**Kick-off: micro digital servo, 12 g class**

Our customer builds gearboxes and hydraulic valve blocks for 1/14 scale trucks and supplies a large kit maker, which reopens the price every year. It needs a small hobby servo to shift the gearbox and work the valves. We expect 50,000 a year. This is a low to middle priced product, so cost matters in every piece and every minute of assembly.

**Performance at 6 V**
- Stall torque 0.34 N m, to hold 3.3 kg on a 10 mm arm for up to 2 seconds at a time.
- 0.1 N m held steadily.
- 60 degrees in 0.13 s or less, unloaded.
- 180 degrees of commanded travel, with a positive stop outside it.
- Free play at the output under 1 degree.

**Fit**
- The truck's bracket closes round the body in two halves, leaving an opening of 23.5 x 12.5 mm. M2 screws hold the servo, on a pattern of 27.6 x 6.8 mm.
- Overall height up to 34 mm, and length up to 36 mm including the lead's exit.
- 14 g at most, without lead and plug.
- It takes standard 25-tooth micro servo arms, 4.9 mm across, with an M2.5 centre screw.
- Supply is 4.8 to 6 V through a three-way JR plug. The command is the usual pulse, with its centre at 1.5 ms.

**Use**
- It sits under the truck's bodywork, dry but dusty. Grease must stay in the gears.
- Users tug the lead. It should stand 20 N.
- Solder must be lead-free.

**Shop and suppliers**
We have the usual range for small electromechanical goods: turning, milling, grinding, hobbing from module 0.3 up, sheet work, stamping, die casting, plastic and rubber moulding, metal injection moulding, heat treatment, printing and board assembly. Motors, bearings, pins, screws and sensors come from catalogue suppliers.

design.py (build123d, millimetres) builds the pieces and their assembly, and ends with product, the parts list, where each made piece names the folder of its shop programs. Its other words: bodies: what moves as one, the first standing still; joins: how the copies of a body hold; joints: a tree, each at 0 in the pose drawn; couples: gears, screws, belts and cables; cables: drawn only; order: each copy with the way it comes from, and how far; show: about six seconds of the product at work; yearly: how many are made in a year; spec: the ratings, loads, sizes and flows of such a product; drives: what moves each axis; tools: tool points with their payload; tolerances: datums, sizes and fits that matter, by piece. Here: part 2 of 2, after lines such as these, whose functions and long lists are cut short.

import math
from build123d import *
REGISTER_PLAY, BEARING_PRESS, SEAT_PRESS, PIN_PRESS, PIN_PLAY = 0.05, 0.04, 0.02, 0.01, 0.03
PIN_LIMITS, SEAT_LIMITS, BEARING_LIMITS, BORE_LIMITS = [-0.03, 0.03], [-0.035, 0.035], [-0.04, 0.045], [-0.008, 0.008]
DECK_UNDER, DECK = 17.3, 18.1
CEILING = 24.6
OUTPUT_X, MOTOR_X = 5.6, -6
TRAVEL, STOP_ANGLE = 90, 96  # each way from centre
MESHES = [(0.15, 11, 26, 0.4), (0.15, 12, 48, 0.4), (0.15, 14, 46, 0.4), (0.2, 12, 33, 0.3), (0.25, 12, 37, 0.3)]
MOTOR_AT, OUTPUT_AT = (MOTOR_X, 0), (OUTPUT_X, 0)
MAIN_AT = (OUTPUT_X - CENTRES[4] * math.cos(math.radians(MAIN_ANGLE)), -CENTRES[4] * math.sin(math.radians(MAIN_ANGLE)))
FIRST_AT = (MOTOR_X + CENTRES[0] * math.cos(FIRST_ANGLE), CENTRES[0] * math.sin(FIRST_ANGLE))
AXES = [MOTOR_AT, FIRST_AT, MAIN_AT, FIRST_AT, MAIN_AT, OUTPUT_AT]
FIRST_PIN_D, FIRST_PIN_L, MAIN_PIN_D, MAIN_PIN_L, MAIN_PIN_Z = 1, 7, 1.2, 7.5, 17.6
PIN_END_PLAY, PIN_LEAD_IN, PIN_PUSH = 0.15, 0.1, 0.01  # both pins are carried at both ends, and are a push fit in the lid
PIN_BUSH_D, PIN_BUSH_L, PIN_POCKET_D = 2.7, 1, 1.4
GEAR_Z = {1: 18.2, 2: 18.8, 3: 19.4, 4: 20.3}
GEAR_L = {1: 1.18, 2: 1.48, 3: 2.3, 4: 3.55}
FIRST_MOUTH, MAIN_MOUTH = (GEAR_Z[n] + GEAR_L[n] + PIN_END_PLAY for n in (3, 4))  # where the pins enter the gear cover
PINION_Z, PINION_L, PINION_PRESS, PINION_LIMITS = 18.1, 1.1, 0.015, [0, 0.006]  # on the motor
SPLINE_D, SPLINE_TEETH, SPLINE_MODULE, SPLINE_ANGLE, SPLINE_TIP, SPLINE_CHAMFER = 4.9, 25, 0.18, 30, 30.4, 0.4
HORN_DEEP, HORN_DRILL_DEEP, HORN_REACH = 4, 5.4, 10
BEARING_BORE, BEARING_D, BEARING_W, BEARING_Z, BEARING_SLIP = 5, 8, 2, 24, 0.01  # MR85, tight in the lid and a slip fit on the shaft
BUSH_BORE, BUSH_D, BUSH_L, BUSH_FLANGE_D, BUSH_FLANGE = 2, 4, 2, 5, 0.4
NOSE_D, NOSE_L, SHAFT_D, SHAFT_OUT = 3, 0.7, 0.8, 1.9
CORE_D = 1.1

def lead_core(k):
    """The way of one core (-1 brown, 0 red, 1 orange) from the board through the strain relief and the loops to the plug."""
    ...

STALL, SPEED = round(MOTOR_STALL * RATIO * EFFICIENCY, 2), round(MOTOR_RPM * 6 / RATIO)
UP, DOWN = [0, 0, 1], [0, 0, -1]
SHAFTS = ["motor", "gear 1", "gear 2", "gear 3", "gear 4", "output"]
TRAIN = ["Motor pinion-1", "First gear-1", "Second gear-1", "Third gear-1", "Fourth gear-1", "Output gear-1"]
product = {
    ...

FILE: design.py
    # The bores and seats that set the gears' centres, and the pinion's grip.
    "tolerances": {
        "Motor pinion": {"features": [{"at": [0, 0, PINION_L / 2], "size": PINION_LIMITS}]},
        **{TRAIN[n].removesuffix("-1"): {"features": [{"at": [0, 0, GEAR_L[n] / 2], "size": BORE_LIMITS}]} for n in GEAR_Z},
        "Middle case": {"features": [{"at": [*FIRST_AT, (DECK_UNDER + DECK) / 2], "d": FIRST_PIN_D - PIN_PRESS, "size": PIN_LIMITS},
                                     {"at": [*MAIN_AT, GEAR_Z[2] - PIN_BUSH_L / 2], "d": PIN_BUSH_D - SEAT_PRESS, "size": SEAT_LIMITS},
                                     {"at": [*MOTOR_AT, (DECK_UNDER + DECK) / 2], "d": NOSE_D + PIN_PLAY, "size": SEAT_LIMITS},
                                     {"at": [*OUTPUT_AT, DECK - BUSH_L / 2], "d": BUSH_D - SEAT_PRESS, "size": SEAT_LIMITS}]},
        "Gear cover": {"features": [{"at": [*FIRST_AT, (FIRST_MOUTH + CEILING) / 2], "d": FIRST_PIN_D + PIN_PUSH, "size": PIN_LIMITS},
                                    {"at": [*MAIN_AT, MAIN_MOUTH + PIN_BUSH_L / 2], "d": PIN_BUSH_D - SEAT_PRESS, "size": SEAT_LIMITS},
                                    {"at": [*OUTPUT_AT, BEARING_Z + BEARING_W / 2], "d": BEARING_D - BEARING_PRESS, "size": BEARING_LIMITS}]},
    },
    # The range is the controller's; the lug meets its posts 6 degrees further on. The centre is trimmed in the controller's EEPROM.
    "joints": [
        {"name": "output", "type": "hinge", "on": "case", "moves": "output", "at": [*OUTPUT_AT, BEARING_Z + BEARING_W / 2], "axis": UP, "range": [-TRAVEL, TRAVEL]},
        *[{"name": SHAFTS[n], "type": "hinge", "on": "case", "moves": SHAFTS[n], "at": [*AXES[n], GEAR_Z[n] + GEAR_L[n] / 2], "axis": UP} for n in GEAR_Z],
        {"name": "motor", "type": "hinge", "on": "case", "moves": "motor", "at": [*MOTOR_AT, DECK_UNDER], "axis": UP},
    ],
    "couples": [{"follows": SHAFTS[n], "drive": SHAFTS[n + 1], "ratio": -MESHES[n][2] / MESHES[n][1], "between": [TRAIN[n], TRAIN[n + 1]]} for n in reversed(range(5))],
    # 263 to 1: 0.34 N m at stall, and 60 degrees in 0.11 s unloaded.
    "drives": [{"joint": "output", "by": ["Motor can-1", "Motor rotor-1"], "rated": round(STALL / 3, 2), "peak": STALL, "speed": SPEED, "brake": False}],
    # Like all hobby servos it is sold by its stall load: 3.3 kg, 10 mm out on the user's horn, for seconds. It holds a third of that for long.
    "tools": [{"on": "Output gear-1", "at": [OUTPUT_X + HORN_REACH, 0, SPLINE_TIP], "payload_kg": 3.3}],
    # Rails: 6 V, 0.9 A at stall and 1.8 A for the milliseconds of a reversal, from the receiver through the plug and the red and brown cores (28 AWG) to the board;
    # 3.3 V, under 15 mA, from the board's regulator for the controller and the potentiometer.
    # Motor: the board's MOSFET bridge (4 A; it drives, coasts or brakes, and each leg is interlocked), through the two tags that are soldered into the board.
    # Potentiometer: 3.3 V, wiper and ground by its three pins, soldered into the board; the wiper goes to the controller's converter.
    # Command: a pulse of 0.5 to 2.5 ms on the orange core. It has no holding brake and no stop button; without supply the drive stops.
    # The controller needs firmware (position loop, dead time, a third of the drive after 2 s of stall), loaded at the pads under the board; it isn't written here
    "cables": [{"d": CORE_D, "finish": colour, "through": lead_core(k)} for k, colour in ((-1, "#4a2622 plastic"), (0, "#e8241c plastic"), (1, "#ff9020 plastic"))],
    "order": [
        {"put": ["Middle case-1"]},
        {"put": ["Lower bush-1", "Pin bush-1", "First gear pin-1"], "from": UP, "travel": 10},
        {"put": ["Main gear pin-1"], "from": UP, "travel": 10},
        {"group": "motor", "steps": [{"put": ["Motor can-1", "Motor brush cap-1", "Motor rotor-1"]}, {"put": ["Motor pinion-1"], "from": UP, "travel": 5}]},
        {"put": ["@motor"], "from": DOWN, "travel": 20},
        # Pins and teeth are greased as they go in; the grease isn't drawn
        *[{"put": [TRAIN[n]], "from": UP, "travel": 10} for n in GEAR_Z],
        {"put": ["Output gear-1"], "from": UP, "travel": 15},
        # The bearing is pressed home by its outer ring in the open cover, which then slips over the shaft and the pins without force.
        {"group": "cover", "steps": [{"put": ["Gear cover-1"]}, {"put": ["Bearing inner ring-1", "Bearing outer ring-1"], "from": DOWN, "travel": 10},
                                     {"put": ["Pin bush-2"], "from": DOWN, "travel": 10}]},
        {"put": ["@cover"], "from": UP, "travel": 15},
        # With the spline on an anvil, a D mandrel in the open rotor pushes the potentiometer on to the stem and against its seat.
        {"put": ["Potentiometer body-1", "Potentiometer rotor-1"], "from": DOWN, "travel": 20},
        {"put": ["Potentiometer screw-1"], "from": DOWN, "travel": 15},
        # The strain relief is threaded on the lead and the lead soldered first, so board, relief and plug go in as one harness
        {"put": ["Control board-1"], "from": DOWN, "travel": 10},
        {"put": ["Strain relief-1"], "from": DOWN, "travel": 10},
        {"put": ["Plug-1"], "from": UP, "travel": 10},
        # The controller is loaded and its centre trimmed before the bottom cover hides its pads.
        {"put": ["Bottom cover-1"], "from": DOWN, "travel": 10},
        {"put": [f"Case screw-{n}" for n in (1, 2, 3, 4)], "from": DOWN, "travel": 25},
        {"put": ["Slot film-1"], "from": [-1, 0, 0], "travel": 10},
    ],
    "show": [{"move": {"output": 45}, "seconds": 1}, {"move": {"output": -45}, "seconds": 1.2}, {"move": {"output": TRAVEL}, "seconds": 1.4},
             {"move": {"output": -TRAVEL}, "seconds": 1.6}, {"move": {"output": 0}, "seconds": 1}],
    "spec": {"grams": 12, "volts": 6, "loads": [{"joint": "output", "newton_metres": STALL}], "mates": [["Output gear-1", "M2.5"]]},
}
